Subject: Tail servo for our 500-class helicopters

Hello,

We sell model helicopter kits and spares online and need our own digital tail servo, about 10,000 a year. It holds the tail against the gyro's constant small corrections. We aim to pay about US$30 each, boxed.

At 8.4 V it must turn at 1,714°/s (60° in 0.035 s) and give 0.64 N m for a second, which is about 42 N on a 15 mm horn. It must hold 0.16 N m continuously. It moves 60° each way, with no more than 1° of free play, and must survive full torque against its end stops. The supply is 6.0 to 8.4 V. The signal is a 1,520 µs pulse at up to 333 Hz, through a three-way 2.54 mm servo plug.

The frame opening is 36 x 15.5 mm; the servo may be tipped in lead end first, and there is room for the lead beyond that end. We have 22 mm below the mounting face and 16 mm above it. Four 4.2 mm rubber bushes, pushed in from the ends, sit on a 42.6 x 7.6 mm pattern. The output is 9.2 mm from its middle, toward the lead. Our horns take a 25-tooth, 5.9 mm spline and an M3 screw. Keep it under 36 g.

It flies from -10 to 45 °C, in dust and vibration but not rain. Most returns are stripped gears and leads torn out in the post or at fitting. The lead should stand a 20 N pull, and a customer should be able to change gears with a small screwdriver.

Your maker will be a general precision firm: presswork, casting, plastic, rubber and metal moulding, 3D printing, machining, gear cutting, heat treatment, plating and circuit assembly, with the usual catalogue suppliers. Its finest gear hob is module 0.3, and it can't finish hardened bores under 3 mm.

Regards,
Purchasing

# The design

**1. What the tail asks of the motor**

The opening leaves about 15 mm of width, so with aluminium round it the motor can be 12 mm across. I choose a bought coreless motor that runs at 30,000 rpm on 8.4 V. Its light cup winding reverses quickly, which suits constant small corrections. A brushless motor would last longer, but its three-phase drive costs more, and the price aim rules it out.

- Speed: 1,714°/s is 286 rpm, so the ratio is 30,000 / 286 = 105.
- Torque: 0.64 N m / 105 = 6.1 mN m. The motor gives 9.8 mN m at 3.8 A, so about 9 mN m, cold, at the board's 3.5 A limit. The train may lose almost a third; I expect it to pass 75 %.
- Heat: at 3.5 A the winding loses 3.5² x 2.2 = 27 W, which it can stand only briefly. After a second the board falls back to 0.8 A, or 1.4 W. That leaves 0.8 x 2.58 x 105 x 0.75 = 162 mN m.

**2. Fitting 105:1 between two side walls**

Three stages would mean fewer parts. Inside 1 mm walls there is room for about 41 teeth at module 0.3, or 30 at module 0.4 for the loaded last stage. Two stages of 9:41 and one of 11:30 give only 57:1. So there are four: 9:36, 12:33, 10:35 and 11:30, which make 105.

Set out in a row, their centres take 3 x 6.75 + 8.2 = 28.5 mm. With the motor and output wheel overhanging, that is nearly 41 mm, too long for the opening. I fold the train: the first and third gears share a middle axis, and the second gear sits above the motor. Motor and output are then 14.95 mm apart.

The second gear needs a bearing exactly where the motor pinion is. A 5 mm hood on the deck covers the pinion and carries that bearing, and the second wheel is a bell that runs over the hood. The first wheel slides in through a window in the hood's side.

**3. Gears meant not to strip**

Tooth load grows toward the output: 0.64 N m on a 6 mm pitch radius is 107 N. The last mesh therefore has module 0.4 and a 2.6 mm face. The last two meshes are case-hardened 16MnCr5. The first wheel, first pinion and second wheel are 42CrMo4 used as supplied, which saves hardening and grinding where loads are small. The motor pinion is phosphor bronze.

Hard gears turning on fixed pins would be the simple choice, but the maker can't finish hardened bores that small. So the second and third pinions are one with their pins, ground to 1.985 mm, and run in reamed 2 mm bronze bushes. The first gear turns on the third pinion's lower pin.

**4. An output shaft for 42 N at the horn**

Two ball bearings stand 11.1 mm apart, centre to centre. The horn load acts 4.85 mm above the upper one and puts 42 x 15.95 / 11.1 = 60 N on it. The last mesh adds about 57 N. The total of 117 N compares with a static rating of 218 N. The upper bearing is 6 x 10 x 2.5 mm because it must pass over the 5.9 mm spline. The lower is 4 x 9 x 2.5 mm.

The spline is finer than the maker's hobs can cut. Metal injection moulding forms it together with the end stop and sensor slot. The wheel is then hobbed and the journals ground.

The stop is a lug on the gear that meets two posts on the deck at 90° each way. At 4.9 mm radius, 0.64 N m gives 130 N. The contact is 0.66 x 1.2 mm, so the pressure is 165 MPa, below the aluminium's yield of about 275 MPa.

**5. A metal case only round the motor**

An all-plastic case would be cheapest, but it would hold the motor's heat in and let the warm gear seats beside it creep. An all-aluminium one would add nearly 4 g and two more milled parts. So the middle case alone is milled 6061-T6. It holds the motor in a 12.05 mm bore, has five cooling grooves, and carries the deck with its bush and bearing seats. Both covers are moulded PA6-GF30. Four 1.6 x 20 mm screws clamp the three layers together.

**6. Reading the angle without play**

A potentiometer costs less than a magnetic sensor and fits under the lower bearing, on the output's axis. Its split blade is 1.2 mm thick and springs into a 1.12 mm slot. A leaf spring presses its body to the deck with about 7 N, and a 0.8 mm stop plate keeps that leaf from being overbent.

**7. Board and lead**

The 0.8 mm board lies beside the motor, pressed to its ledge by foam on the bottom cover. It carries the controller, motor bridge, 4 A fuse, current shunt and thermistor. Three potentiometer wires have a loop of slack, so the board can be soldered outside the case. The flat lead leaves low at the output end through a squeezed rubber grommet with a flange on each side of the wall.

**How the pieces are made**

- Middle case: milled from below, then from above with bush and bearing seats in one set-up; anodised; grooves cut last.
- Covers: injection moulded, pulled along the output axis.
- Output gear: metal injection moulded, turned, hobbed, case-hardened, ground, plated.
- Other gears: turned from bar and hobbed; wheels broached and pressed onto their pinions' turned-down teeth. The third wheel and the two pinions with pins are case-hardened, and the pins ground.
- Bushes: turned and reamed.
- Retainer and stop plate: stamped from 301 spring stainless.
- Grommet: moulded NBR. Foam pad: die-cut.
- Board: four-layer FR4, with its parts placed and soldered.
- Bought: motor, potentiometer, bearings, screws, wires, plug and tie.

**Assembly and gear changes**

1. Press the bushes into deck, hood and top cover, and the upper bearing into the cover.
2. Fit the motor with its pinion from below and screw it to the deck; drop in the lower bearing.
3. Slide the first gear under the hood, then add the second.
4. Lay the third wheel into the output gear's neck and lower both together. Grease, and fit the top cover.
5. Turn over. Fit potentiometer, retainer and stop plate. Solder the wires and lead to the board, and seat it with the grommet.
6. Close the bottom cover, drive four screws, calibrate, and tie the folded lead for the post.

For a gear change, the same four screws free both covers, and the four gears above the deck can be lifted out. The motor pinion stays pressed on the motor.

**Check against the brief**

- Speed 1,714°/s: missed. The ratio gives it only at 30,000 rpm, which is the motor's speed without load, so the train's drag keeps the output below it; and 60 / 1,714 = 0.035 s leaves no time for starting from rest. Before release the motor needs a faster winding, still to be chosen and tested, and the board's current limits, fuse and lead must be worked out again for its higher current, with a plug that is rated for only 3 A. The model still has the 30,000 rpm motor.
- 0.64 N m for a second: missed by estimate. The 27 W warm the 1 g rotor by about 70 °C, its resistance rises to 2.8 Ohm, and 8.4 / 2.8 = 3.0 A gives 0.61 N m. The new winding must reach 0.64 N m hot.
- 0.16 N m continuously: to be tested. The estimate of 0.162 N m rests on the train passing 75 % and on the present winding, and leaves almost no margin.
- Travel: met, 60° commanded and 90° to each stop.
- Free play up to 1°: to be tested; I estimate 0.7°.
- Full torque on the stops: met for a steady push, by the sum above; running into a stop at full speed is to be tested.
- Opening: met for the body, 35.1 x 15.1 mm in 36 x 15.5 mm. The grommet stands 3.5 mm beyond the lead end, so the servo is tipped in; with under 1 mm to spare in length, that must be tried in the frame.
- Height: met, 19.2 of 22 mm below the mounting face and 14.3 of 16 mm above, without the horn and its screw.
- Bushes, spline, M3 screw and output position: met, with 4.2 mm holes on 42.6 x 7.6 mm, 25 teeth on 5.9 mm, and the axis 9.2 mm toward the lead.
- Plug: met in form, three ways at 2.54 mm; but 3.5 A at stall exceeds its 3 A rating, so it needs stronger contacts.
- Mass under 36 g: to be tested. The pieces add up to about 32 g, the lead and wires to about 2 g and the board's components to about 0.5 g. The specification is therefore 35 g, which leaves only 1 g, so a sample must be weighed.
- Supply and signal: provided for on the board; 333 Hz to be tested.
- Temperature, dust and vibration: to be tested. Stepped joints and the grommet hold dust back, but the output shaft has no seal, only a gap of about 0.15 mm; if dust gets in, the upper bearing must be a shielded one, which is 3 mm wide and needs a deeper seat.
- 20 N on the lead: to be tested. Only the grommet's squeeze takes the pull, so its grip must be worked out; if that is too weak, a clamp must be added inside.
- Stripped gears: not shown. Tooth stresses at full torque and in a blade strike must be worked out.
- Gear change: met for the four gears above the deck; missed for the motor pinion, which is replaced with the motor and its soldered leads. Would you accept that as a workshop repair, or should the motor's leads get a small plug, which the model doesn't have and for which room must be found at the board? The screws form their threads in nylon, so repeated opening will wear them; if a test shows that they last too briefly, threaded inserts are needed.
- US$30: not costed; quotes for 10,000 a year are needed. Moulded covers, the potentiometer, the brushed motor and unhardened fast gears serve it.

Another weak spot is the second mesh, which is not case-hardened and needs a life test; if it wears, its gears must be nitrided, with the pinion's 2 mm bore masked.

design.py (build123d, millimetres) builds the pieces and their assembly, and ends with product, the parts list, where each made piece names the folder of its shop programs. Its other words: bodies: what moves as one, the first standing still; joins: how the copies of a body hold; joints: a tree, each at 0 in the pose drawn; stops: copies that meet at the end of a range; couples: gears, screws, belts and cables; cables: drawn only; order: each copy with the way it comes from, and how far; show: about six seconds of the product at work; in_place: wound, tied or threaded where it sits; yearly: how many are made in a year; spec: the ratings, loads, sizes and flows of such a product; drives: what moves each axis; tools: tool points with their payload. Part 1 of 2:

FILE: design.py
"""Mini high-voltage digital tail servo: coreless motor, four spur stages, 25-tooth output."""

import functools
import math
from collections import namedtuple

from build123d import *


# ---------------------------------------------------------------- case
WIDTH, LENGTH, HEIGHT = 15.1, 35.1, 29.0
BASE_TOP, SEAM = 1.6, 16.1  # the two case joints
CORNER_CUT = 0.9
GROOVES, GROOVE_Z, GROOVE_PITCH, GROOVE_W, GROOVE_DEPTH = 5, 4.1, 2.27, 1.15, 0.45
WALL = 1.0  # top cover
DRAFT = 0.6  # degrees
FIT = 0.05  # play a side in the stepped joints
LEAD_IN, INSIDE_R = 0.2, 0.3
SCREW_X, SCREW_Y = 5.35, 15.35  # case screws
SCREW_D, SCREW_LENGTH, HEAD_D, HEAD_H = 1.6, 20.0, 2.8, 0.5  # JCIS 10-70 pan head, type 2
CLEAR_D, PILOT_D, PILOT_DEPTH = 1.8, 1.35, 5.6
CORED_D, CORED_TOPS = 1.15, (24.9, 27.6)  # the pilots run on and core the posts, at the far end and the lead end
POST_R, POST_BLEND = 1.7, 1.6  # corner posts round the screws

# ---------------------------------------------------------------- top cover
EDGE_R, CORNER_R = 0.8, 1.1
EAVES, SLOPE_RUN = 24.5, 3.8  # the far end slopes from the eaves to the top
FACET_START, FACET_LEAN = 0.5, 39.0  # the side facets: drop at the lead end, degrees from upright
EAR_Z, EAR_T, EAR_W, EAR_SPAN, EAR_R, EAR_EDGE = 19.2, 1.8, 14.6, 48.6, 1.2, 0.2
EAR_BLEND = 0.5
HOLE_X, HOLE_Y, HOLE_D, HOLE_SLOT = 7.6, 42.6, 4.2, 1.8  # mounting pattern for bushes and 2.6 mm screws
BOSS_DS, BOSS_STEP, BOSS_EDGE = (12.0, 9.2), 0.5, 0.3
SHAFT_HOLE = 6.3
BOSS_WALL, RIB_W = 0.8, 0.8  # round the bearing and the bushes

# ---------------------------------------------------------------- gear train, all
PRESSURE_ANGLE, BACKLASH = 20.0, 0.01  # each gear's teeth are this much thinner
MOTOR_BACKLASH = 0.05  # more in the first mesh, for the motor's play in its bore; the output sees 0.02 degrees of it
Gear = namedtuple("Gear", "module teeth shift addendum backlash", defaults=[1.0, BACKLASH])
# Each pinion is shifted clear of undercut, and its tips are shortened to a land of 0.4 module; contact ratios are 1.3 to 1.4
MOTOR_PINION, FIRST_WHEEL = Gear(0.3, 9, 0.48, 0.85), Gear(0.3, 36, -0.48, backlash=MOTOR_BACKLASH)
FIRST_PINION, SECOND_WHEEL = Gear(0.3, 12, 0.45, 0.9), Gear(0.3, 33, -0.45)
SECOND_PINION, THIRD_WHEEL = Gear(0.3, 10, 0.42, 0.85), Gear(0.3, 35, -0.42)
THIRD_PINION, OUTPUT_WHEEL = Gear(0.4, 11, 0.4, 0.9), Gear(0.4, 30, -0.4)


def centres(pinion, wheel):
    return pinion.module * (pinion.teeth + wheel.teeth) / 2


def tip_d(gear):
    return gear.module * (gear.teeth + 2 * gear.shift + 2 * gear.addendum)


def root_d(gear):
    return gear.module * (gear.teeth + 2 * gear.shift - 2.5)


OUTPUT_Y = 9.2
MIDDLE_Y = OUTPUT_Y - centres(THIRD_PINION, OUTPUT_WHEEL)
OUTER_Y = MIDDLE_Y - centres(SECOND_PINION, THIRD_WHEEL)
MOTOR_Y = MIDDLE_Y - centres(MOTOR_PINION, FIRST_WHEEL)

FIRST_Z, SECOND_Z, OUTPUT_WHEEL_Z, THIRD_Z = 18.0, 19.3, 20.8, 23.8  # undersides of the wheels
FIRST_FACE, SECOND_FACE, THIRD_FACE, OUTPUT_FACE = 1.0, 1.2, 1.8, 2.6
# No gear floats more than 0.15 between its thrust faces, and toothed rims that overlap are 0.3 or more apart
END_PLAY, TOP_PLAY, TRAIN_TOP = 0.03, 0.09, 25.75  # under each gear, under the cover's bushes, and the upper thrust faces
BELL_BORE, BELL_D, BELL_ROOF, BELL_TOP, BELL_CHAMFER = 5.4, 6.7, 21.45, 23.1, 0.7  # the second wheel covers the hood
# Each pinion's teeth are turned down to a stub spline that is pressed into its wheel: outside and core diameters
Stub = namedtuple("Stub", "major minor")
FIRST_STUB, SECOND_STUB, THIRD_STUB = Stub(4.0, 3.3), Stub(3.4, 2.7), Stub(4.9, 4.0)
STUB_PRESS, STUB_PLAY = 0.02, 0.01
TOOTH_BEVEL = 0.12  # the teeth fall back from each thrust face, so that only its plain ring bears
FIRST_BEVEL = 0.5  # the first pinion's teeth fall back further at the top, where they pass under the output wheel's
# Such servos have hardened gears with honed bores on fixed pins. No hard bore under 3 can be finished here, so the second and
# third pinions are one with their pins, which are ground and run in reamed bushes; the first gear runs on the third's
PIN_HOLE, PIN_PLAY, PIN_CHAMFER, PIN_TOP = 2.0, 0.015, 0.25, 27.85
PIN_D = PIN_HOLE - PIN_PLAY
BORE_CLOSURE = 0.01  # the first pinion is reamed this much over, as its bore closes when the wheel is pressed on
FIRST_BORE = PIN_HOLE + BORE_CLOSURE
PIN_FILLET, LONG_PIN_FILLET, BUSH_MOUTH = 0.1, 0.25, 0.12
BUSH_D, BUSH_LENGTH, BUSH_PRESS, BUSH_PROUD = 3.3, 2.2, 0.02, 0.15  # in the cover
SEAT_D, SHANK_LENGTH, COLLAR_D, COLLAR_T, SEAT_PRESS = 3.0, 1.45, 4.0, 0.2, 0.015  # flanged bushes in deck and hood
BUSH_Z = TRAIN_TOP + TOP_PLAY

# ---------------------------------------------------------------- output gear and bearings
SPLINE_TEETH, SPLINE_D, SPLINE_ROOT, SPLINE_Z, SPLINE_TOP = 25, 5.9, 5.2, 29.6, 33.5  # 25T servo horn spline
# Such splines are hobbed, at about module 0.22; none so fine can be cut here, so the gear's blank is moulded with it
SPLINE_LAND, SPLINE_CHAMFER, HORN_MOUTH = 0.16, 0.4, 3.5
HORN_THREAD, HORN_PITCH, HORN_THREAD_DEPTH, HORN_DRILL_DEPTH = 3.0, 0.5, 5.0, 14.0  # M3 horn screw, whose hole runs on and lightens the shaft
HORN_R = 15.0  # where the link's ball sits on the horn
Bearing = namedtuple("Bearing", "bore outside width inner_land outer_land")
# MR106 and 618/4, static ratings 218 and 225 N; they carry 120 and 75 N at stall, and 85 and 95 N against a stop
UPPER, LOWER = Bearing(6.0, 10.0, 2.5, 6.9, 8.9), Bearing(4.0, 9.0, 2.5, 5.2, 7.5)
UPPER_Z, LOWER_Z = 26.4, 15.3
# The rings slide onto the journals and into the deck; only the upper outer ring is pressed, into the nylon
RING_PLAY, RING_PRESS, RING_FLOAT, RING_RELIEF = 0.004, 0.02, 0.12, 0.15
HUB_D, NECK_D, SHOULDER_D, NECK_TOP = 4.85, 5.1, 6.8, 25.9  # the third wheel runs in the neck, under the upper shoulder
RECESS_DS, RECESS_DEPTH = (5.4, 8.5), 1.5  # cores the wheel from below
UNDERCUT_W, UNDERCUT_DEPTH, JOURNAL_LEAD = 0.5, 0.15, 0.2  # at the foot and the end of each journal
OUTPUT_Z = LOWER_Z + 0.1
SLOT_W, SLOT_LENGTH, SLOT_DEPTH, SLOT_LEAD = 1.12, 2.8, 1.8, 0.2  # drives the potentiometer
BLADE_T, BLADE_SLIT = 1.2, 0.3  # the potentiometer's split blade springs into the slot without play
# The stop is one with the gear and lies between the bearings, because a 1 mm pin would bend under the 130 N of a stall
STOP_W, STOP_H, STOP_R = 1.6, 1.5, 5.3
THROW, TRAVEL = 60, 90  # degrees that the controller commands, and to each stop

# ---------------------------------------------------------------- inside the middle case, all
CASE_WALL, MOUTH_WALL = 1.25, 0.9
LEDGE_Z, POT_Z, DECK_Z, DECK_TOP = 3.0, 14.15, 15.8, 17.8
HOOD_D, HOOD_TOP = 5.0, 21.0  # carries the second gear's bush over the motor pinion
PINION_ROOM_D, PINION_ROOM_TOP = 3.8, 19.4
WINDOW_H, WINDOW_Y = 1.6, MIDDLE_Y - tip_d(FIRST_WHEEL) / 2 - 0.2  # the first wheel slides in under the hood
NEST_D, NEST_Z, BUSH_ROOM_D = 4.3, 17.3, 4.2  # the first gear drops into this nest, which centres it for its pin; room under the bush
STOPS_SPAN, STOPS_LENGTH, STOPS_TOP, STOPS_ROOM_D = 11.8, 3.0, 20.5, 9.3  # two posts that the output gear's stop meets
MOTOR_D, MOTOR_LENGTH, MOTOR_BORE, MOTOR_PCD, MOTOR_THREAD = 12.0, 13.8, 12.05, 8.5, 2.9
PEG_D, PEG_H, PEG_PLAY = 1.0, 0.8, 0.1  # keys the motor, so that it fits one way round only
NOSE_D, NOSE_H, MOTOR_SHAFT_D, KNURL_D = 3.7, 1.2, 1.0, 1.06
MOTOR_PINION_Z, MOTOR_PINION_FACE = 17.9, 1.3
TAG_X, TAG_D, TAG_LENGTH = 4.0, 0.8, 0.7  # motor terminals
SMALL_D, SMALL_PITCH, SMALL_LENGTH, SMALL_HEAD_D, SMALL_HEAD_H = 1.6, 0.35, 4.0, 3.2, 1.3  # ISO 7045 M1.6 x 4
SPOT_D, SPOT_DEPTH = 3.4, 0.3
WELL_FROM, WELL_TOP, TRAY_Z, TRAY_RIM = -8.6, 15.2, 16.6, 0.8  # lightening pockets behind the motor, under and in the deck
POT_SIZE, POT_H, POT_R, POT_BUSH_D, POT_BUSH_H, POT_SHAFT_D = 9.5, 3.4, 2.1, 4.0, 0.9, 2.0
POT_POCKET_R = 2.6  # clears the corner posts
LUG_Y, LUG_PITCH, LUG_LENGTH = 12.6, 1.8, 2.4
RETAINER_T, RETAINER_W, RETAINER_BAR, RETAINER_R, TONGUE_W, TONGUE_LENGTH = 0.3, 12.2, 4.3, 0.7, 4.4, 8.6
# The tongue is bent 2.2 degrees further than it sits, and presses the potentiometer to its seat with about 7 N
TONGUE_BEND, TONGUE_BEND_R, TONGUE_FREE = 2.9, 2.0, 2.2
# Pushed further, it gives 0.15 and then lies on the stop plate, at 1000 MPa
TONGUE_RISE, STOP_PLATE_T = 0.15, 0.8
WEB_Z = POT_Z - POT_H - TONGUE_RISE
RETAINER_X, RETAINER_Y, RETAINER_THREAD, RETAINER_DRILL = 3.9, 2.8, 3.5, 4.2

# ---------------------------------------------------------------- bottom cover, board and lead
FLOOR, LIP_W, BASE_EDGE = 1.0, 0.85, 0.4  # floor and lip
GATE_Y, GATE_RECESS_W, GATE_RECESS_DEPTH = 1.6, 1.8, 0.08  # the gate breaks off in this recess in the side
COVER_PLAY = 0.15  # between the lip and the board
CAN_PLAY, CAN_RELIEF = 0.25, 5.2  # the lip is lower under the motor's can, over this length, so that the cover seats on the case
SINK_D, SINK_DEPTH = 3.0, 0.6
BOARD_T, BOARD_START, BOARD_END, BOARD_PLAY = 0.8, -1.5, 15.0, 0.1
BOARD_Z = LEDGE_Z - BOARD_T
WIRE_HOLE, WIRE_Y, WIRE_D, LEAD_PAD_Y = 0.6, 9.7, 0.6, 13.3
WIRE_BEND, WIRE_LOOP_Y = 1.85, 4.0  # slack, so that the board can be soldered outside the case
MOTOR_WIRE_D, MOTOR_PAD_X, MOTOR_PAD_Y = 0.8, 4.7, 0.5  # 26 AWG
PAD_W, PAD_LENGTH, PAD_R, PAD_T, PAD_Y = 10.4, 2.8, 0.8, 1.7, 9.8  # foam, squeezed to 1.2: it presses the board to its ledge with about 3 N
CORE_D = 1.25
NOTCH_W, NOTCH_H = 5.4, 4.0  # the lead leaves here
LEAD_Z = BASE_TOP + NOTCH_H / 2
FLANGE_W, FLANGE_T, BOOT_LENGTH, BOOT_TIP = 6.8, 0.9, 2.6, (5.4, 3.0)  # grommet
SQUEEZE = 0.6  # the grommet is this much larger than its notch, and so grips the lead
RELIEF_W, RELIEF_T = 7.2, 1.8  # room for the grommet's inner flange
PLUG_LENGTH, PLUG_W, PLUG_T, PLUG_PITCH = 12.6, 7.9, 2.7, 2.54  # JR servo plug, 2.54 mm pitch
PLUG_GRIP, PLUG_STEP, PLUG_BEVEL, PLUG_LEAN = 4.0, 0.15, 0.6, 25.0
KEY_AT, KEY_R, KEY_DEPTH = 6.3, 0.8, 0.2  # the three-cornered dent that shows the first way
CONTACT_SIZE, CONTACT_LENGTH = 1.7, 10.5
TIE_R, TIE_PITCH, TIE_TURNS, TIE_W, TIE_T, TIE_WIRE = 3.3, 2.7, 2.0, 2.6, 0.35, 1.1
CROSS_R, CROSS_PITCH, CROSS_TURNS, CROSS_START = 4.1, 13.0, 0.4, 235  # the tie's end lies aslant over its turns

# The folded lead lies in its own frame: the origin is in the tie, x runs along the bundle toward the servo.
BUNDLE = Location((-41.9, 52.9, 5.2), (0, 0, -38.7))
PLUG_AT = (19.3, -0.9, -0.95)
# The first run, with the angle by which the ribbon leans, and then the folds, in which it stands on edge
LEAD_RUN = [(46.3, 5.4, 22), (43, 5.2, 30), (39.7, 3.8, 45), (36.3, 2.3, 50), (31.8, 1.7, 42), (25.3, 1.9, 35), (18.8, 1.9, 22), (11.5, 1.5, 8)]
LEAD_FOLDS = [(3, 1.8), (-3, 2.1), (-11, 3.5), (-19, 4.1), (-23.3, 3.3), (-25.4, 0.7), (-23.5, -2.0), (-19.5, -2.9), (-12, -2.8),
              (-3, -1.7), (3, -2.1), (12.5, -4.9), (21.5, -7.5), (27.5, -8.4), (29.8, -6.9), (27.9, -5.0), (22.5, -4.5), (14.5, -3.5),
              (3, -0.8), (-3, -0.4), (-11, -1.0), (-19, -1.5), (-22.6, -1.0), (-24.0, 0.7), (-22.5, 2.2), (-19, 2.8), (-11, 2.2),
              (-3, 0.85), (3, 0.5), (11, -0.7)]

CORNERS = [(x, y) for x in (-SCREW_X, SCREW_X) for y in (-SCREW_Y, SCREW_Y)]
MOTOR_SCREWS = [(x, MOTOR_Y) for x in (-MOTOR_PCD / 2, MOTOR_PCD / 2)]
RETAINER_SCREWS = [(x, RETAINER_Y) for x in (-RETAINER_X, RETAINER_X)]
DECK_BUSHES = [(0, MIDDLE_Y, NEST_Z), (0, OUTER_Y, HOOD_TOP)]
PEG_Y = MOTOR_Y - MOTOR_PCD / 2
WIRE_XS = [-LUG_PITCH, 0, LUG_PITCH]
UP = (Align.CENTER, Align.CENTER, Align.MIN)
DOWN = (Align.CENTER, Align.CENTER, Align.MAX)


# ================================================================ shared outlines
def level(z):
    return Plane.XY.offset(z)


def polar(r, angle):
    return r * math.cos(angle), r * math.sin(angle)


def footprint(inset=0.0):
    """The case's plan, with its cut corners."""
    with BuildSketch() as plan:
        Rectangle(WIDTH - 2 * inset, LENGTH - 2 * inset)
        chamfer(plan.vertices(), CORNER_CUT - inset * (2 - math.sqrt(2)))
    return plan.sketch


def bay(inset, post_r=POST_R, blend=POST_BLEND):
    """The room between the walls and the four corner posts."""
    with BuildSketch() as plan:
        Rectangle(WIDTH - 2 * inset, LENGTH - 2 * inset)
        with Locations(*CORNERS):
            Circle(post_r, mode=Mode.SUBTRACT)
        with GridLocations(WIDTH, LENGTH, 2, 2):
            Rectangle(WIDTH - 2 * SCREW_X, LENGTH - 2 * SCREW_Y, mode=Mode.SUBTRACT)
        fillet(plan.vertices(), blend)
    return plan.sketch


def notched(inset, post_r, blend):
    """The same with square posts, rounded toward the middle: the joint of deck and top cover."""
    with BuildSketch() as plan:
        Rectangle(WIDTH - 2 * inset, LENGTH - 2 * inset)
        with GridLocations(2 * (SCREW_X + post_r), 2 * (SCREW_Y + post_r), 2, 2):
            RectangleRounded(4 * post_r, 4 * post_r, post_r, mode=Mode.SUBTRACT)
        fillet([v for v in plan.vertices() if abs(v.X) > SCREW_X + 0.1 or abs(v.Y) > SCREW_Y + 0.1], blend)
    return plan.sketch


def half_tooth(gear, r):
    """Half the angle that an involute tooth takes at radius r."""
    pressure = math.radians(PRESSURE_ANGLE)
    at_r = math.acos(min(gear.module * gear.teeth / 2 * math.cos(pressure) / r, 1))
    thickness = gear.module * (math.pi / 2 + 2 * gear.shift * math.tan(pressure)) - gear.backlash
    return thickness / (gear.module * gear.teeth) + math.tan(pressure) - pressure - math.tan(at_r) + at_r


@functools.cache
def teeth(gear):
    """A spur gear's outline with rounded roots, and a tooth on +X."""
    root, tip = root_d(gear) / 2, tip_d(gear) / 2
    start = max(root + 0.4 * gear.module, gear.module * gear.teeth / 2 * math.cos(math.radians(PRESSURE_ANGLE)))
    flank = [polar(r, half_tooth(gear, r)) for r in (start + (tip - start) * k / 5 for k in range(6))]
    pitch, foot = 2 * math.pi / gear.teeth, half_tooth(gear, start)
    with BuildLine() as tooth:
        Spline(*flank)
        mirror(about=Plane.XZ)
        ThreePointArc(flank[-1], (tip, 0), (flank[-1][0], -flank[-1][1]))
        ThreePointArc(flank[0], polar(root, pitch / 2), polar(start, pitch - foot))
    return Face(Wire([edge.rotate(Axis.Z, 360 * k / gear.teeth) for k in range(gear.teeth) for edge in tooth.edges()]))


def socket_points(pinion, stub):
    """The splined hole of a wheel: tight on the stub's tips, just clear of its flanks."""
    inner, outer = stub.minor / 2, (stub.major - STUB_PRESS) / 2
    flank = [(r, half_tooth(pinion, r) + STUB_PLAY / r) for r in (inner, (inner + outer) / 2, outer)]
    pitch = 2 * math.pi / pinion.teeth
    tooth = [*((r, -a) for r, a in flank), (outer, 0), *flank[::-1], (inner, pitch / 2)]
    return [polar(r, a + k * pitch) for k in range(pinion.teeth) for r, a in tooth]


def spline_points():
    """The horn spline's serration, with a tooth on +X."""
    pitch, tip, root = 2 * math.pi / SPLINE_TEETH, SPLINE_LAND / SPLINE_D, SPLINE_LAND / 2 / SPLINE_ROOT
    tooth = [(SPLINE_ROOT / 2, root - pitch / 2), (SPLINE_D / 2, -tip), (SPLINE_D / 2, tip), (SPLINE_ROOT / 2, pitch / 2 - root)]
    return [polar(r, a + k * pitch) for k in range(SPLINE_TEETH) for r, a in tooth]


def turned(profile):
    """A half section of (radius, height) points, ready to revolve about Z."""
    with BuildSketch(Plane.XZ) as section:
        with BuildLine():
            Polyline(*profile, close=True)
        make_face()
    return section.sketch


# ================================================================ case
def gear_house(side, roof):
    """The top cover's faceted block, set in by so much at the sides and at the top."""
    slope = math.atan2(HEIGHT - EAVES, SLOPE_RUN)
    ridge = Vector(0, LENGTH, HEIGHT - FACET_START - EAVES)
    with BuildPart() as block:
        with BuildSketch(level(EAR_Z)):
            RectangleRounded(WIDTH - 2 * side, LENGTH - 2 * side, CORNER_R - side)
        extrude(amount=HEIGHT - roof - EAR_Z, taper=DRAFT)
        far_end = Plane((0, -LENGTH / 2, EAVES), z_dir=(0, -math.sin(slope), math.cos(slope)))
        split(bisect_by=far_end.offset(-roof), keep=Keep.BOTTOM)
        for hand in (-1, 1):
            rise = Vector(-hand * math.tan(math.radians(FACET_LEAN)), 0, 1)
            facet = Plane((hand * WIDTH / 2, -LENGTH / 2, EAVES), z_dir=ridge.cross(rise) * hand)
            split(bisect_by=facet.offset(-roof), keep=Keep.BOTTOM)
    return block.part


@functools.cache
def top_cover_skin():
    """The top cover's outside as one solid: gear house, skirt, output boss and ears."""
    with BuildPart() as skin:
        add(gear_house(EDGE_R, EDGE_R))
        offset(amount=EDGE_R, kind=Kind.ARC)
        split(bisect_by=level(EAR_Z + EAR_EDGE), keep=Keep.TOP)
        extrude(skin.faces().sort_by(Axis.Z)[0], amount=EAR_EDGE)
        # The skirt under the ears is drafted, and its corners are cut like the middle case's
        extrude(skin.faces().sort_by(Axis.Z)[0], amount=EAR_Z - SEAM, taper=DRAFT)
        with BuildSketch(level(EAR_Z)):
            with GridLocations(WIDTH, LENGTH, 2, 2):
                RegularPolygon(CORNER_CUT, 4)
        extrude(amount=SEAM - EAR_Z, taper=-DRAFT, mode=Mode.SUBTRACT)
        for step, d in enumerate(BOSS_DS, 1):
            with Locations((0, OUTPUT_Y, HEIGHT + step * BOSS_STEP)):
                Cylinder(d / 2, 2 * BOSS_STEP, align=DOWN)
            fillet(skin.faces().sort_by(Axis.Z)[-1].edges(), BOSS_EDGE)
        with BuildPart() as ears:
            with BuildSketch(level(EAR_Z)) as plan:
                RectangleRounded(EAR_W, EAR_SPAN, EAR_R)
                with GridLocations(HOLE_X, HOLE_Y, 2, 2):
                    Circle(HOLE_D / 2, mode=Mode.SUBTRACT)
                with GridLocations(HOLE_X, EAR_SPAN, 2, 2):
                    Rectangle(HOLE_SLOT, EAR_SPAN - HOLE_Y, mode=Mode.SUBTRACT)
                jaws = [v for v in plan.vertices() if abs(abs(abs(v.X) - HOLE_X / 2) - HOLE_SLOT / 2) < 0.01]
                fillet(jaws, EAR_EDGE + 0.1)
            extrude(amount=EAR_T)
            fillet(ears.faces().sort_by(Axis.Z)[-1].edges(), EAR_EDGE)
        # Blend of each ear into the end wall
        with BuildSketch(Plane.YZ):
            with Locations((0, EAR_Z + EAR_T)):
                Rectangle(LENGTH + 2 * EAR_BLEND - FIT, 2 * EAR_BLEND - FIT)
                Rectangle(LENGTH - WALL, 2 * EAR_BLEND, mode=Mode.SUBTRACT)
            with Locations((0, EAR_Z + EAR_T + EAR_BLEND)):
                with GridLocations(LENGTH + 2 * EAR_BLEND - FIT, 0, 2, 1):
                    Circle(EAR_BLEND, mode=Mode.SUBTRACT)
        extrude(amount=WIDTH / 2 - CORNER_R, both=True)
    return skin.part


@functools.cache
def make_top_cover():
    ceiling, pad_z = HEIGHT - WALL, BUSH_Z + BUSH_PROUD
    with BuildPart() as room:
        for z in (SEAM, ceiling):
            lean = (z - SEAM) * math.tan(math.radians(DRAFT))
            with BuildSketch(level(z)):
                add(notched(WALL + lean, POST_R - 2 * FIT + lean, 0.4))
        loft(ruled=True)
        with BuildPart(mode=Mode.INTERSECT):
            add(gear_house(0, WALL))
            with Locations((0, 0, EAR_Z)):
                Box(WIDTH, LENGTH, EAR_Z - SEAM, align=DOWN)
        roof = [face for face in room.faces() if face.normal_at().Z > 0.3]
        fillet([edge for face in roof for edge in face.edges()], INSIDE_R)
        # Bearing housing: a ring, tied to the side walls and the two posts beside it
        with BuildSketch(level(UPPER_Z)):
            with Locations((0, OUTPUT_Y)):
                Circle(UPPER.outside / 2 + BOSS_WALL)
                Rectangle(WIDTH, RIB_W)
                for hand in (-1, 1):
                    Rectangle(math.hypot(SCREW_X, SCREW_Y - OUTPUT_Y), RIB_W, align=(Align.MIN, Align.CENTER),
                              rotation=math.degrees(math.atan2(SCREW_Y - OUTPUT_Y, hand * SCREW_X)))
        extrude(amount=HEIGHT - UPPER_Z, mode=Mode.SUBTRACT)
        # Bosses for the two bushes, tied to each other and to the side walls by ribs
        with BuildSketch(level(pad_z)):
            with Locations((0, MIDDLE_Y), (0, OUTER_Y)):
                Circle(BUSH_D / 2 + BOSS_WALL)
                Rectangle(WIDTH, RIB_W)
            with Locations((0, OUTER_Y)):
                Rectangle(RIB_W, MIDDLE_Y - OUTER_Y, align=(Align.CENTER, Align.MIN))
        extrude(amount=HEIGHT - pad_z, mode=Mode.SUBTRACT)
    with BuildPart() as cover:
        add(top_cover_skin())
        add(room.part, mode=Mode.SUBTRACT)
        # Seat of the MR106 bearing, relieved over its inner ring
        r, top = (UPPER.outside - RING_PRESS) / 2, UPPER_Z + UPPER.width
        seat = turned([(0, UPPER_Z), (r + LEAD_IN, UPPER_Z), (r, UPPER_Z + LEAD_IN), (r, top), (UPPER.outer_land / 2 - 0.4, top),
                       (UPPER.outer_land / 2 - 0.4, top + RING_RELIEF), (SHAFT_HOLE / 2, top + RING_RELIEF), (SHAFT_HOLE / 2, SPLINE_TOP), (0, SPLINE_TOP)])
        revolve(seat.moved(Location((0, OUTPUT_Y))), Axis((0, OUTPUT_Y, 0), (0, 0, 1)), mode=Mode.SUBTRACT)
        # Bush seats and pilot holes of the case screws
        with Locations((0, MIDDLE_Y, pad_z), (0, OUTER_Y, pad_z)):
            Cylinder(BUSH_D / 2, BUSH_LENGTH - BUSH_PROUD, align=UP, mode=Mode.SUBTRACT)
            Cone(BUSH_D / 2 + LEAD_IN, BUSH_D / 2, LEAD_IN, align=UP, mode=Mode.SUBTRACT)
        with Locations(*((x, y, SEAM) for x, y in CORNERS)):
            Cylinder(PILOT_D / 2, PILOT_DEPTH, align=UP, mode=Mode.SUBTRACT)
            Cone(CLEAR_D / 2, PILOT_D / 2, 2 * LEAD_IN, align=UP, mode=Mode.SUBTRACT)
        for y, end in zip((-SCREW_Y, SCREW_Y), CORED_TOPS):
            with Locations(*((x, y, SEAM + PILOT_DEPTH) for x in (-SCREW_X, SCREW_X))):
                Cone(PILOT_D / 2, CORED_D / 2, end - SEAM - PILOT_DEPTH, align=UP, mode=Mode.SUBTRACT)
    return cover.part


def spigot_plan():
    return notched(WALL + FIT, POST_R, 0.5)


def stops_plan():
    """The block that the room over the lower bearing parts into the two stop posts."""
    with BuildSketch() as plan:
        with Locations((0, OUTPUT_Y + STOP_W / 2)):
            RectangleRounded(STOPS_SPAN, STOPS_LENGTH, 0.4, align=(Align.CENTER, Align.MIN))
    return plan.sketch


def pot_pocket_plan():
    """The potentiometer is centred by its bush, and kept from turning by the pocket's two long walls."""
    with BuildSketch() as plan:
        with Locations((0, OUTPUT_Y)):
            RectangleRounded(WIDTH - 2 * CASE_WALL, POT_SIZE + 2 * FIT, POT_POCKET_R)
    return plan.sketch


def well_plan(inset=CASE_WALL, post_r=POST_R):
    with BuildSketch() as plan:
        add(bay(inset, post_r))
        split(bisect_by=Plane.XZ.offset(-WELL_FROM))
        fillet(plan.vertices().group_by(Axis.Y)[-1], POST_BLEND)
    return plan.sketch


def tray_plan():
    return well_plan(WALL + FIT + TRAY_RIM, POST_R + TRAY_RIM)


def relief_plan():
    with BuildSketch() as plan:
        with Locations((0, LENGTH / 2 - CASE_WALL)):
            RectangleRounded(RELIEF_W, RELIEF_T, 0.8, align=(Align.CENTER, Align.MAX))
    return plan.sketch


@functools.cache
def make_middle_case():
    with BuildPart() as case:
        with BuildSketch(level(BASE_TOP)):
            add(footprint())
        extrude(amount=SEAM - BASE_TOP)
        # Cooling grooves
        with BuildSketch(*(level(GROOVE_Z + k * GROOVE_PITCH) for k in range(GROOVES))):
            Rectangle(WIDTH + 1, LENGTH + 1)
            add(footprint(GROOVE_DEPTH), mode=Mode.SUBTRACT)
        extrude(amount=GROOVE_W, mode=Mode.SUBTRACT)
        # The deck is also the spigot of the top cover
        with BuildSketch(level(SEAM)):
            add(spigot_plan())
        extrude(amount=DECK_TOP - SEAM)
        chamfer(case.faces().sort_by(Axis.Z)[-1].edges(), LEAD_IN)
        with BuildSketch(level(TRAY_Z)):
            add(tray_plan())
        extrude(amount=DECK_TOP - TRAY_Z, mode=Mode.SUBTRACT)
        # Hood with its window, and the stop posts
        with Locations((0, OUTER_Y, DECK_TOP)):
            Cylinder(HOOD_D / 2, HOOD_TOP - DECK_TOP, align=UP)
        with Locations((0, WINDOW_Y, DECK_TOP)):
            Box(HOOD_D, HOOD_D, WINDOW_H, align=(Align.CENTER, Align.MIN, Align.MIN), mode=Mode.SUBTRACT)
        with BuildSketch(level(DECK_TOP)):
            add(stops_plan())
        extrude(amount=STOPS_TOP - DECK_TOP)
        # Seat of the 618/4 bearing, relieved under its inner ring, and below it the hole for the potentiometer's bush
        r, room, land, hole = (LOWER.outside + RING_PLAY) / 2, STOPS_ROOM_D / 2, LOWER.outer_land / 2, POT_BUSH_D / 2 + FIT
        seat = turned([(0, STOPS_TOP), (room, STOPS_TOP), (room, DECK_TOP), (r, DECK_TOP - room + r), (r, LOWER_Z), (land, LOWER_Z),
                       (land, LOWER_Z - RING_RELIEF), (hole, LOWER_Z - RING_RELIEF), (hole, POT_Z), (0, POT_Z)])
        revolve(seat.moved(Location((0, OUTPUT_Y))), Axis((0, OUTPUT_Y, 0), (0, 0, 1)), mode=Mode.SUBTRACT)
        # From below: mouth with the board's ledge, main pocket, potentiometer pocket, well and grommet relief
        pockets = ((bay(MOUTH_WALL), LEDGE_Z), (bay(CASE_WALL), WEB_Z), (pot_pocket_plan(), POT_Z), (well_plan(), WELL_TOP), (relief_plan(), BASE_TOP + NOTCH_H))
        for plan, top in pockets:
            with BuildSketch(level(BASE_TOP)):
                add(plan)
            extrude(amount=top - BASE_TOP, mode=Mode.SUBTRACT)
        with Locations((0, LENGTH / 2 - MOUTH_WALL, BASE_TOP)):
            Box(NOTCH_W, 2 * CASE_WALL, NOTCH_H, align=UP, mode=Mode.SUBTRACT)
        # Motor bore with its lead-in, pinion room, peg hole and screw holes
        with Locations((0, MOTOR_Y, WEB_Z)):
            Cylinder(MOTOR_BORE / 2, DECK_Z - WEB_Z, align=UP, mode=Mode.SUBTRACT)
            Cone(MOTOR_BORE / 2 + LEAD_IN, MOTOR_BORE / 2, LEAD_IN, align=UP, mode=Mode.SUBTRACT)
            Cylinder(PINION_ROOM_D / 2, PINION_ROOM_TOP - WEB_Z, align=UP, mode=Mode.SUBTRACT)
        with Locations((0, PEG_Y, DECK_Z)):
            Cylinder((PEG_D + PEG_PLAY) / 2, PEG_H + LEAD_IN, align=UP, mode=Mode.SUBTRACT)
        with Locations(*((x, y, DECK_TOP) for x, y in MOTOR_SCREWS)):
            CounterBoreHole(CLEAR_D / 2, SPOT_D / 2, SPOT_DEPTH, DECK_TOP - DECK_Z + 0.5)
        # The retainer's threads
        with Locations(*((x, y, WEB_Z) for x, y in RETAINER_SCREWS)):
            Cylinder(SMALL_D / 2, RETAINER_THREAD, align=UP, mode=Mode.SUBTRACT)
            Cylinder((SMALL_D - SMALL_PITCH) / 2, RETAINER_DRILL, align=UP, mode=Mode.SUBTRACT)
        # Bush seats, reamed right through deck and hood, and case screw holes
        with Locations((0, MIDDLE_Y, NEST_Z)):
            Cylinder(NEST_D / 2, DECK_TOP - NEST_Z, align=UP, mode=Mode.SUBTRACT)
        with Locations((0, MIDDLE_Y, WEB_Z)):
            Cylinder(BUSH_ROOM_D / 2, DECK_Z - WEB_Z, align=UP, mode=Mode.SUBTRACT)
        with Locations(*DECK_BUSHES):
            CounterSinkHole(SEAT_D / 2, SEAT_D / 2 + LEAD_IN, DECK_TOP - DECK_Z, 90)
        with Locations(*CORNERS):
            Hole(CLEAR_D / 2)
    return case.part


@functools.cache
def make_bottom_cover():
    with BuildPart() as cover:
        with BuildSketch() as plan:
            add(footprint())
            fillet(plan.vertices(), 0.8)
        extrude(amount=BASE_TOP)
        fillet(cover.faces().sort_by(Axis.Z)[0].edges(), BASE_EDGE)
        with Locations((-WIDTH / 2, GATE_Y)):
            Box(2 * GATE_RECESS_DEPTH, GATE_RECESS_W, BASE_TOP, align=UP, mode=Mode.SUBTRACT)
        # The lip enters the case and centres the cover
        with BuildSketch(level(BASE_TOP)):
            add(bay(MOUTH_WALL + FIT, POST_R + FIT, POST_BLEND - FIT))
            with Locations((0, SCREW_Y - POST_R - LIP_W)):
                Rectangle(RELIEF_W + 2, LENGTH / 4, align=(Align.CENTER, Align.MIN), mode=Mode.SUBTRACT)
        extrude(amount=BOARD_Z - COVER_PLAY - BASE_TOP, taper=10)
        with BuildSketch(level(FLOOR)):
            add(bay(MOUTH_WALL + FIT + LIP_W, POST_R + FIT + LIP_W, POST_BLEND - FIT - LIP_W))
        extrude(amount=BOARD_Z - FLOOR, mode=Mode.SUBTRACT)
        fillet(cover.faces().filter_by_position(Axis.Z, FLOOR - 0.01, FLOOR + 0.01).filter_by(Plane.XY).edges(), INSIDE_R)
        # Relief in the lip under the motor's can
        with Locations((0, MOTOR_Y, DECK_Z - MOTOR_LENGTH - CAN_PLAY)):
            Box(WIDTH, CAN_RELIEF, BOARD_Z, align=UP, mode=Mode.SUBTRACT)
        # Screw seats
        with Locations(*(Plane((x, y, 0), z_dir=(0, 0, -1)) for x, y in CORNERS)):
            CounterBoreHole(CLEAR_D / 2, SINK_D / 2, SINK_DEPTH)
    return cover.part


# ================================================================ gears
def pinion_rim(gear, stub, low, step, high, stub_below, top_bevel=TOOTH_BEVEL):
    """A pinion's outside from its lower thrust face to its upper one, as (radius, height); the stub ends at the step."""
    land, tip, small = root_d(gear) / 2 - END_PLAY, tip_d(gear) / 2, stub.major / 2
    under, over = (small, tip) if stub_below else (tip, small)
    return [(land, low), (under, low + TOOTH_BEVEL), (under, step), (over, step), (over, high - top_bevel), (land, high)]


def on_pins(rim, foot):
    """The half section of a pinion with a pin at each end, from the height of its foot."""
    r, c = PIN_D / 2, PIN_CHAMFER
    points = [(0, foot), (r - c, foot), (r, foot + c), (r, rim[0][1]), *rim, (r, rim[-1][1]), (r, PIN_TOP - c), (r - c, PIN_TOP), (0, PIN_TOP)]
    return [(x, z - foot) for x, z in points]


FIRST_PINION_Z, FIRST_TOP = NEST_Z + COLLAR_T + END_PLAY, OUTPUT_WHEEL_Z - END_PLAY
SECOND_PINION_Z, THIRD_PINION_Z = HOOD_TOP - SHANK_LENGTH + FIT, NEST_Z - SHANK_LENGTH + FIT
FIRST_RIM = pinion_rim(FIRST_PINION, FIRST_STUB, 0, FIRST_Z + FIRST_FACE - FIRST_PINION_Z, FIRST_TOP - FIRST_PINION_Z, True, FIRST_BEVEL)
SECOND_BLANK = on_pins(pinion_rim(SECOND_PINION, SECOND_STUB, HOOD_TOP + COLLAR_T + END_PLAY, BELL_TOP, TRAIN_TOP, True), SECOND_PINION_Z)
THIRD_BLANK = on_pins(pinion_rim(THIRD_PINION, THIRD_STUB, OUTPUT_WHEEL_Z, THIRD_Z, TRAIN_TOP, False), THIRD_PINION_Z)


def pinion_shaft(gear, blank, lower_fillet):
    with BuildPart() as pinion:
        revolve(turned(blank), Axis.Z)
        for (r, z), radius in ((blank[3], lower_fillet), (blank[-4], PIN_FILLET)):
            fillet(pinion.edges().filter_by(GeomType.CIRCLE).filter_by_position(Axis.Z, z - 0.01, z + 0.01).sort_by(SortBy.RADIUS)[0], radius)
        extrude(teeth(gear), amount=blank[-1][1], dir=(0, 0, 1), mode=Mode.INTERSECT)
    return pinion.part


def flat_wheel(gear, face, pinion, stub):
    with BuildPart() as wheel:
        with BuildSketch():
            add(teeth(gear))
            Polygon(*socket_points(pinion, stub), align=None, mode=Mode.SUBTRACT)
        extrude(amount=face)
    return wheel.part


def make_motor_pinion():
    with BuildPart() as pinion:
        extrude(teeth(MOTOR_PINION), amount=MOTOR_PINION_FACE, dir=(0, 0, 1))
        Hole(MOTOR_SHAFT_D / 2)
    return pinion.part


def make_first_pinion():
    length = FIRST_RIM[-1][1]
    with BuildPart() as pinion:
        revolve(turned([(0, 0), *FIRST_RIM, (0, length)]), Axis.Z)
        extrude(teeth(FIRST_PINION), amount=length, dir=(0, 0, 1), mode=Mode.INTERSECT)
        with Locations((0, 0, length)):
            CounterSinkHole(FIRST_BORE / 2, FIRST_BORE / 2 + LONG_PIN_FILLET, counter_sink_angle=90)
    return pinion.part


def make_second_pinion():
    return pinion_shaft(SECOND_PINION, SECOND_BLANK, PIN_FILLET)


def make_third_pinion():
    return pinion_shaft(THIRD_PINION, THIRD_BLANK, LONG_PIN_FILLET)


def make_first_wheel():
    return flat_wheel(FIRST_WHEEL, FIRST_FACE, FIRST_PINION, FIRST_STUB)


def make_third_wheel():
    return flat_wheel(THIRD_WHEEL, THIRD_FACE, THIRD_PINION, THIRD_STUB)


def make_second_wheel():
    with BuildPart() as wheel:
        extrude(teeth(SECOND_WHEEL), amount=SECOND_FACE, dir=(0, 0, 1))
        Cylinder(BELL_D / 2, BELL_TOP - SECOND_Z, align=UP)
        chamfer(wheel.faces().sort_by(Axis.Z)[-1].edges(), BELL_CHAMFER)
        Cylinder(BELL_BORE / 2, BELL_ROOF - SECOND_Z, align=UP, mode=Mode.SUBTRACT)
        with BuildSketch():
            Polygon(*socket_points(SECOND_PINION, SECOND_STUB), align=None)
        extrude(amount=BELL_TOP - SECOND_Z, mode=Mode.SUBTRACT)
    return wheel.part


# Heights on the output gear, from its lower end
HUB_FROM, WHEEL_FROM = LOWER_Z + LOWER.width - OUTPUT_Z, OUTPUT_WHEEL_Z - OUTPUT_Z
WHEEL_TO, NECK_TO = WHEEL_FROM + OUTPUT_FACE, NECK_TOP - OUTPUT_Z
JOURNAL_FROM, SPLINE_FROM, OUTPUT_LENGTH = UPPER_Z - RING_FLOAT - OUTPUT_Z, SPLINE_Z - OUTPUT_Z, SPLINE_TOP - OUTPUT_Z
LOWER_JOURNAL_D, UPPER_JOURNAL_D = LOWER.bore - RING_PLAY, UPPER.bore - RING_PLAY


def horn_spline():
    r, c = SPLINE_D / 2, SPLINE_CHAMFER
    with BuildPart() as spline:
        with BuildSketch(level(SPLINE_FROM)):
            Polygon(*spline_points(), align=None)
        extrude(amount=OUTPUT_LENGTH - SPLINE_FROM)
        revolve(turned([(r - c, OUTPUT_LENGTH), (r + c, OUTPUT_LENGTH - 2 * c), (r + c, OUTPUT_LENGTH)]), Axis.Z, mode=Mode.SUBTRACT)
    return spline.part


def stop_plan():
    with BuildSketch() as plan:
        Rectangle(STOP_R, STOP_W, align=(Align.MIN, Align.CENTER))
        Circle(STOP_R, mode=Mode.INTERSECT)
    return plan.sketch


def recess_plan():
    """A ring, broken by the rib that carries the stop."""
    with BuildSketch() as plan:
        Circle(RECESS_DS[1] / 2)
        Circle(RECESS_DS[0] / 2, mode=Mode.SUBTRACT)
        add(stop_plan(), mode=Mode.SUBTRACT)
        fillet(plan.vertices().filter_by(lambda v: v.X > 0), INSIDE_R)
    return plan.sketch


def drive_slot():
    """The room for the potentiometer's blade, with its lead-in."""
    with BuildPart() as slot:
        with BuildSketch():
            SlotOverall(SLOT_LENGTH + 2 * SLOT_LEAD, SLOT_W + 2 * SLOT_LEAD)
        extrude(amount=SLOT_LEAD, taper=45)
        extrude(slot.faces().sort_by(Axis.Z)[-1], amount=SLOT_DEPTH - SLOT_LEAD)
    return slot.part


@functools.cache
def make_output_gear():
    low, high, c, w, cut = LOWER_JOURNAL_D / 2, UPPER_JOURNAL_D / 2, JOURNAL_LEAD, UNDERCUT_W, UNDERCUT_DEPTH
    with BuildPart() as gear:
        # Journal of the 618/4 bearing, hub, neck, and shoulder and journal of the MR106 bearing
        revolve(turned([(0, 0), (low - c, 0), (low, c), (low, HUB_FROM - w), (low - cut, HUB_FROM - w), (low - cut, HUB_FROM),
                        (HUB_D / 2, HUB_FROM), (HUB_D / 2, WHEEL_TO), (NECK_D / 2, WHEEL_TO), (NECK_D / 2, NECK_TO), (SHOULDER_D / 2, NECK_TO),
                        (SHOULDER_D / 2, JOURNAL_FROM), (high - cut, JOURNAL_FROM), (high - cut, JOURNAL_FROM + w), (high, JOURNAL_FROM + w),
                        (high, SPLINE_FROM - 2 * c), (SPLINE_D / 2 + RING_PLAY, SPLINE_FROM), (0, SPLINE_FROM)]), Axis.Z)
        with BuildSketch(level(WHEEL_FROM)):
            add(teeth(OUTPUT_WHEEL))
        extrude(amount=OUTPUT_FACE)
        with BuildSketch(level(WHEEL_FROM)):
            add(recess_plan())
        extrude(amount=RECESS_DEPTH, mode=Mode.SUBTRACT)
        with BuildSketch(level(WHEEL_FROM)):
            add(stop_plan())
        extrude(amount=-STOP_H)
        add(horn_spline())
        # M3 hole for the horn screw
        with Locations((0, 0, OUTPUT_LENGTH)):
            CounterSinkHole(HORN_THREAD / 2, HORN_MOUTH / 2, HORN_THREAD_DEPTH, 90)
            Hole((HORN_THREAD - HORN_PITCH) / 2, HORN_DRILL_DEPTH)
        add(drive_slot(), mode=Mode.SUBTRACT)
    return gear.part


def make_pin_bush():
    with BuildPart() as bush:
        Cylinder((BUSH_D + BUSH_PRESS) / 2, BUSH_LENGTH, align=UP)
        chamfer(bush.faces().sort_by(Axis.Z)[-1].edges(), LEAD_IN)
        with Locations(Plane((0, 0, 0), z_dir=(0, 0, -1))):
            CounterSinkHole(PIN_HOLE / 2, PIN_HOLE / 2 + BUSH_MOUTH, counter_sink_angle=90)
    return bush.part


def make_deck_bush():
    """The origin is under the flange, whose top is the gear's thrust face."""
    with BuildPart() as bush:
        Cylinder((SEAT_D + SEAT_PRESS) / 2, SHANK_LENGTH, align=DOWN)
        chamfer(bush.faces().sort_by(Axis.Z)[0].edges(), BUSH_MOUTH)
        Cylinder(COLLAR_D / 2, COLLAR_T, align=UP)
        with Locations((0, 0, COLLAR_T)):
            CounterSinkHole(PIN_HOLE / 2, PIN_HOLE / 2 + BUSH_MOUTH, counter_sink_angle=90)
    return bush.part


# ================================================================ electrics
def retainer_plan():
    with BuildSketch() as plan:
        Rectangle(RETAINER_W, RETAINER_BAR)
        Rectangle(TONGUE_W, TONGUE_LENGTH, align=(Align.CENTER, Align.MIN))
        fillet(plan.vertices(), RETAINER_R)
    return plan.sketch


def make_retainer():
    """A leaf spring: the bar is screwed to the case, and the tongue bears on the potentiometer's back."""
    underside = [(-RETAINER_BAR / 2, 0), (TONGUE_BEND, 0), (TONGUE_LENGTH, TONGUE_RISE)]
    with BuildPart() as plate:
        with BuildSketch(Plane.YZ) as side:
            Polygon(*underside, *((y, z + RETAINER_T) for y, z in underside[::-1]), align=None)
            for end, radius in ((0, TONGUE_BEND_R + RETAINER_T), (-1, TONGUE_BEND_R)):
                fillet(side.vertices().filter_by_position(Axis.X, TONGUE_BEND - 0.01, TONGUE_BEND + 0.01).sort_by(Axis.Y)[end], radius)
        extrude(amount=RETAINER_W, both=True)
        extrude(retainer_plan(), amount=RETAINER_T + TONGUE_RISE + 1, dir=(0, 0, 1), mode=Mode.INTERSECT)
        with GridLocations(2 * RETAINER_X, 0, 2, 1):
            Hole(CLEAR_D / 2)
    return plate.part


def make_stop_plate():
    with BuildPart() as plate:
        extrude(retainer_plan(), amount=STOP_PLATE_T, dir=(0, 0, 1))
        with GridLocations(2 * RETAINER_X, 0, 2, 1):
            Hole(CLEAR_D / 2)
    return plate.part


def board_plan():
    """The board lies beside the motor, and is located by its can and by the two posts of the lead end."""
    with BuildSketch() as plan:
        add(bay(MOUTH_WALL + BOARD_PLAY, POST_R + BOARD_PLAY, POST_BLEND - BOARD_PLAY))
        with Locations((0, BOARD_START)):
            Rectangle(WIDTH, BOARD_END - BOARD_START, align=(Align.CENTER, Align.MIN), mode=Mode.INTERSECT)
        with Locations((0, MOTOR_Y)):
            Circle(MOTOR_D / 2 + BOARD_PLAY, mode=Mode.SUBTRACT)
        fillet(plan.vertices().group_by(Axis.Y)[0], 0.5)
    return plan.sketch


def make_board():
    with BuildPart() as board:
        extrude(board_plan(), amount=BOARD_T, dir=(0, 0, 1))
        with Locations(*((x, WIRE_Y) for x in WIRE_XS)):
            Hole(WIRE_HOLE / 2)
    return board.part


def make_insulating_pad():
    with BuildPart() as pad:
        with BuildSketch():
            RectangleRounded(PAD_W, PAD_LENGTH, PAD_R)
        extrude(amount=PAD_T)
    return pad.part


def lead_way(reach=2 * BOOT_LENGTH):
    """The slot that the flat lead fills."""
    with BuildPart() as way:
        with BuildSketch(Plane.XZ):
            SlotOverall(3 * CORE_D, CORE_D)
        extrude(amount=reach, both=True)
    return way.part


def make_grommet():
    """The origin is on the lead's centre line, in the case's end face."""
    with BuildPart() as grommet:
        with BuildSketch(level(-(NOTCH_H + SQUEEZE) / 2)):
            Rectangle(NOTCH_W + SQUEEZE, CASE_WALL, align=(Align.CENTER, Align.MAX))
            with Locations((0, -CASE_WALL)):
                RectangleRounded(FLANGE_W, FLANGE_T, 0.44, align=(Align.CENTER, Align.MAX))
            RectangleRounded(FLANGE_W, FLANGE_T, 0.3, align=(Align.CENTER, Align.MIN))
        extrude(amount=NOTCH_H + SQUEEZE)
        with BuildSketch(Plane.XZ.offset(-FLANGE_T)):
            RectangleRounded(FLANGE_W - 0.8, NOTCH_H - 0.4, 1.0)
        with BuildSketch(Plane.XZ.offset(-FLANGE_T - BOOT_LENGTH)):
            RectangleRounded(*BOOT_TIP, 1.2)
        loft()
        add(lead_way(), mode=Mode.SUBTRACT)
    return grommet.part


# ================================================================ bought parts
def ring(bore, outside, width, race_r, ball_r):
    with BuildPart() as part:
        Cylinder(outside / 2, width, align=UP)
        Hole(bore / 2)
        chamfer(part.edges().filter_by(GeomType.CIRCLE), 0.08)
        with Locations((0, 0, width / 2)):
            Torus(race_r, ball_r, mode=Mode.SUBTRACT)
    return part.part


def races(bearing):
    """Radius of the ball circle, and of a ball."""
    return (bearing.inner_land + bearing.outer_land) / 4, (bearing.outer_land - bearing.inner_land) / 4 + 0.12


def inner_ring(bearing):
    """The inner ring, with the balls."""
    race_r, ball_r = races(bearing)
    with BuildPart() as part:
        add(ring(bearing.bore, bearing.inner_land, bearing.width, race_r, ball_r - 0.04))
        with Locations((0, 0, bearing.width / 2)):
            with PolarLocations(race_r, 11):
                Sphere(ball_r - 0.01)
    return part.part


def outer_ring(bearing):
    return ring(bearing.outer_land, bearing.outside, bearing.width, *races(bearing))


def make_upper_bearing_inner():
    return inner_ring(UPPER)


def make_upper_bearing_outer():
    return outer_ring(UPPER)


def make_lower_bearing_inner():
    return inner_ring(LOWER)


def make_lower_bearing_outer():
    return outer_ring(LOWER)


def make_motor_stator():
    """Can, end cap and the fixed magnet in the middle; the origin is in the mounting face."""
    r, bore, back = MOTOR_D / 2, MOTOR_SHAFT_D / 2 + 0.02, -MOTOR_LENGTH
    with BuildPart() as stator:
        revolve(turned([(bore, NOSE_H), (NOSE_D / 2, NOSE_H), (NOSE_D / 2, 0), (r - 0.3, 0), (r, -0.3), (r, back), (0, back), (0, back + 0.8),
                        (r - 0.7, back + 0.8), (r - 0.7, -3.1), (2.0, -3.1), (2.0, -3.4), (4.2, -3.4), (4.2, -10.4), (bore, -10.4)]), Axis.Z)
        with GridLocations(MOTOR_PCD, 0, 2, 1):
            Cylinder(SMALL_D / 2, MOTOR_THREAD, align=DOWN, mode=Mode.SUBTRACT)
        with Locations((0, PEG_Y - MOTOR_Y)):
            Cylinder(PEG_D / 2, PEG_H, align=UP)
        chamfer(stator.faces().filter_by_position(Axis.Z, PEG_H - 0.01, PEG_H + 0.01).filter_by(Plane.XY).edges(), LEAD_IN)
        with Locations((-TAG_X, 0, back), (TAG_X, 0, back)):
            Cylinder(TAG_D / 2, TAG_LENGTH, align=DOWN)
    return stator.part

def make_motor_rotor():
    """Shaft with a knurled end, carrier disc, cup winding and commutator."""
    r, knurl, seat = MOTOR_SHAFT_D / 2, KNURL_D / 2, MOTOR_PINION_Z - DECK_Z
    end = seat + MOTOR_PINION_FACE
    with BuildPart() as rotor:
        revolve(turned([(0, end), (r - 0.1, end), (knurl, end - 0.15), (knurl, seat), (r, seat), (r, -10.5), (4.4, -10.5), (4.4, -3.4),
                        (5.1, -3.4), (5.1, -11.4), (0.8, -11.4), (0.8, -12.9), (0, -12.9)]), Axis.Z)
    return rotor.part


def make_potentiometer():
    """The origin is in the mounting face."""
    with BuildPart() as body:
        with BuildSketch():
            RectangleRounded(POT_SIZE, POT_SIZE, POT_R)
        extrude(amount=-POT_H)
        Cylinder(POT_BUSH_D / 2, POT_BUSH_H, align=UP)
        with Locations((0, 0, -2.6)):
            Cylinder(POT_SHAFT_D / 2 + 0.02, POT_H + POT_BUSH_H, align=UP, mode=Mode.SUBTRACT)
            Cylinder(3.7, 1.4, align=UP, mode=Mode.SUBTRACT)
        with Locations(*((x, LUG_Y - OUTPUT_Y, -POT_H) for x in WIRE_XS)):
            Box(0.9, 0.3, LUG_LENGTH, align=DOWN)
    return body.part


def make_potentiometer_shaft():
    blade_from = OUTPUT_Z - POT_Z - 0.2
    with BuildPart() as shaft:
        with Locations((0, 0, -2.57)):
            Cylinder(3.5, 1.34, align=UP)
        with Locations((0, 0, -2)):
            Cylinder(POT_SHAFT_D / 2, blade_from + SLOT_DEPTH + 2, align=UP)
        with Locations((0, BLADE_T, blade_from), (0, -BLADE_T, blade_from)):
            Box(POT_BUSH_D, BLADE_T, SLOT_DEPTH, align=UP, mode=Mode.SUBTRACT)
        chamfer(shaft.faces().sort_by(Axis.Z)[-1].edges(), LEAD_IN)
        with Locations((0, 0, blade_from + SLOT_DEPTH)):
            Box(POT_BUSH_D, BLADE_SLIT, 1.5 * SLOT_DEPTH, align=DOWN, mode=Mode.SUBTRACT)
    return shaft.part


def pan_screw(d, length, head_d, head_h):
    with BuildPart() as screw:
        Cylinder(head_d / 2, head_h, align=UP)
        fillet(screw.faces().sort_by(Axis.Z)[-1].edges(), head_h / 2)
        Cylinder(d / 2, length, align=DOWN)
        chamfer(screw.faces().sort_by(Axis.Z)[0].edges(), LEAD_IN)
        with BuildSketch(level(head_h)):
            Rectangle(head_d * 0.6, 0.4)
            Rectangle(0.4, head_d * 0.6)
        extrude(amount=-0.65 * head_h, mode=Mode.SUBTRACT)
    return screw.part


def make_case_screw():
    return pan_screw(SCREW_D, SCREW_LENGTH, HEAD_D, HEAD_H)


def make_small_screw():
    return pan_screw(SMALL_D, SMALL_LENGTH, SMALL_HEAD_D, SMALL_HEAD_H)


def make_plug_housing():
    """Three ways along X, one above the other; the origin is in the face where the lead enters."""
    with BuildPart() as plug:
        with BuildSketch(Plane.YZ) as nose:
            Rectangle(PLUG_T, PLUG_W)
            chamfer(nose.vertices().group_by(Axis.X)[0], PLUG_BEVEL)
        extrude(amount=PLUG_LENGTH)
        with BuildSketch(Plane.YZ):
            RectangleRounded(PLUG_T + PLUG_STEP, PLUG_W + 2 * PLUG_STEP, 0.2)
        extrude(amount=PLUG_GRIP)
        with BuildSketch(level(PLUG_W / 2)):
            with Locations((KEY_AT, KEY_R / 2)):
                RegularPolygon(KEY_R, 3, rotation=-90)
        extrude(amount=-KEY_DEPTH, mode=Mode.SUBTRACT)
        # Contact cavities, pin entries and latch windows
        for size, depth in ((CONTACT_SIZE, PLUG_LENGTH - 0.8), (1.0, PLUG_LENGTH)):
            with BuildSketch(Plane.YZ):
                with GridLocations(0, PLUG_PITCH, 1, 3):
                    Rectangle(size, size)
            extrude(amount=depth, mode=Mode.SUBTRACT)
        with Locations(*((PLUG_LENGTH * 0.6, PLUG_T / 2, k * PLUG_PITCH) for k in (-1, 0, 1))):
            Box(2.4, PLUG_T / 2, 1.3, mode=Mode.SUBTRACT)
    return plug.part


def make_plug_contact():
    """Crimp barrel, socket for a 0.64 mm square pin, and latch."""
    start = PLUG_LENGTH - 0.8 - CONTACT_LENGTH
    with BuildPart() as contact:
        with BuildSketch(Plane.YZ.offset(start)):
            RectangleRounded(CONTACT_SIZE, CONTACT_SIZE, 0.3)
            Rectangle(0.64, 0.64, mode=Mode.SUBTRACT)
        extrude(amount=CONTACT_LENGTH)
        with BuildSketch(Plane.YZ.offset(start)):
            Circle(CORE_D / 2 + 0.02)
        extrude(amount=3.0, mode=Mode.SUBTRACT)
        with BuildSketch():
            x, y = PLUG_LENGTH * 0.6 - 1.2, CONTACT_SIZE / 2
            Polygon((x, y), (x + 1.8, y), (x, y + 0.35), align=None)
        extrude(amount=0.45, both=True)
    return contact.part


def make_twist_tie():
    """A coated wire with a flat wing to each side, wound round the bundle along Z."""
    height = TIE_PITCH * TIE_TURNS
    with BuildPart() as tie:
        with BuildLine() as coil:
            Helix(TIE_PITCH, height, TIE_R, center=(0, 0, -height / 2), lefthand=True)
        with BuildSketch(Plane.XZ):
            with Locations((TIE_R, -height / 2)):
                SlotOverall(TIE_W, TIE_T, rotation=90)
                Circle(TIE_WIRE / 2)
        sweep(path=coil.line, is_frenet=True)
        rise = CROSS_PITCH * CROSS_TURNS
        cross = Helix(CROSS_PITCH, rise, CROSS_R, center=(0, 0, -rise / 2), lefthand=True, mode=Mode.PRIVATE).rotate(Axis.Z, CROSS_START)
        with BuildSketch(Plane(cross @ 0, x_dir=Vector(*polar(1, math.radians(CROSS_START))), z_dir=cross % 0)):
            SlotOverall(TIE_W, TIE_T, rotation=90)
            Circle(TIE_WIRE / 2)
        sweep(path=cross, is_frenet=True)
    return tie.part


def meshed(pinion, wheel, wheel_angle, toward):
    """The angle at which a pinion meshes with its wheel; toward: the direction from the wheel to the pinion."""
    return (toward + 180 + 180 / pinion.teeth + (toward - wheel_angle) * wheel.teeth / pinion.teeth) % (360 / pinion.teeth)


OUTPUT_ANGLE = -90  # neutral: the stop points to the motor
THIRD_ANGLE = meshed(THIRD_PINION, OUTPUT_WHEEL, OUTPUT_ANGLE, -90)
SECOND_ANGLE = meshed(SECOND_PINION, THIRD_WHEEL, THIRD_ANGLE, -90)
FIRST_ANGLE = meshed(FIRST_PINION, SECOND_WHEEL, SECOND_ANGLE, 90)
MOTOR_ANGLE = meshed(MOTOR_PINION, FIRST_WHEEL, FIRST_ANGLE, -90)
PLUG = BUNDLE * Location(PLUG_AT, (PLUG_LEAN, 0, 0))


def on_axis(y, z, angle=0):
    return Location((0, y, z), (0, 0, angle))


def from_below(x, y, z):
    return Location((x, y, z), (180, 0, 0))


def lead_core(k):
    """One core of the flat lead: from its pad through the grommet, a quarter twist, the folds and the tie into the plug."""
    end, flat, upright = LENGTH / 2, Vector(1, 0, 0), Vector(0, 0, 1)
    stations = [(Vector(0, y, LEAD_Z + 0.03), flat) for y in (LEAD_PAD_Y, end - 1, end + FLANGE_T + BOOT_LENGTH)]
    stations += [(Vector(0, 23.2, 3.9), (2 * flat + upright).normalized()), (Vector(-0.7, 25.5, 4.6), (flat + 3 * upright).normalized())]
    places = [BUNDLE * Location((u, v, 0), (lean, 0, 0)) for u, v, lean in LEAD_RUN] + [BUNDLE * Location((u, v, 0)) for u, v in LEAD_FOLDS]
    stations += [(place.position, Plane(place).z_dir) for place in places]
    stations += [((PLUG * Location((u, 0, 0))).position, Plane(PLUG).z_dir * (PLUG_PITCH / CORE_D)) for u in (-1.5, 1, 3.5)]
    points = [at + across * (k * CORE_D) for at, across in stations]
    steps = [b - a for a, b in zip(points, points[1:])]
    ways = [steps[0], *(a.normalized() * b.length + b.normalized() * a.length for a, b in zip(steps, steps[1:])), steps[-1]]
    return [["case", list(at), list(way.normalized())] for at, way in zip(points, ways)]
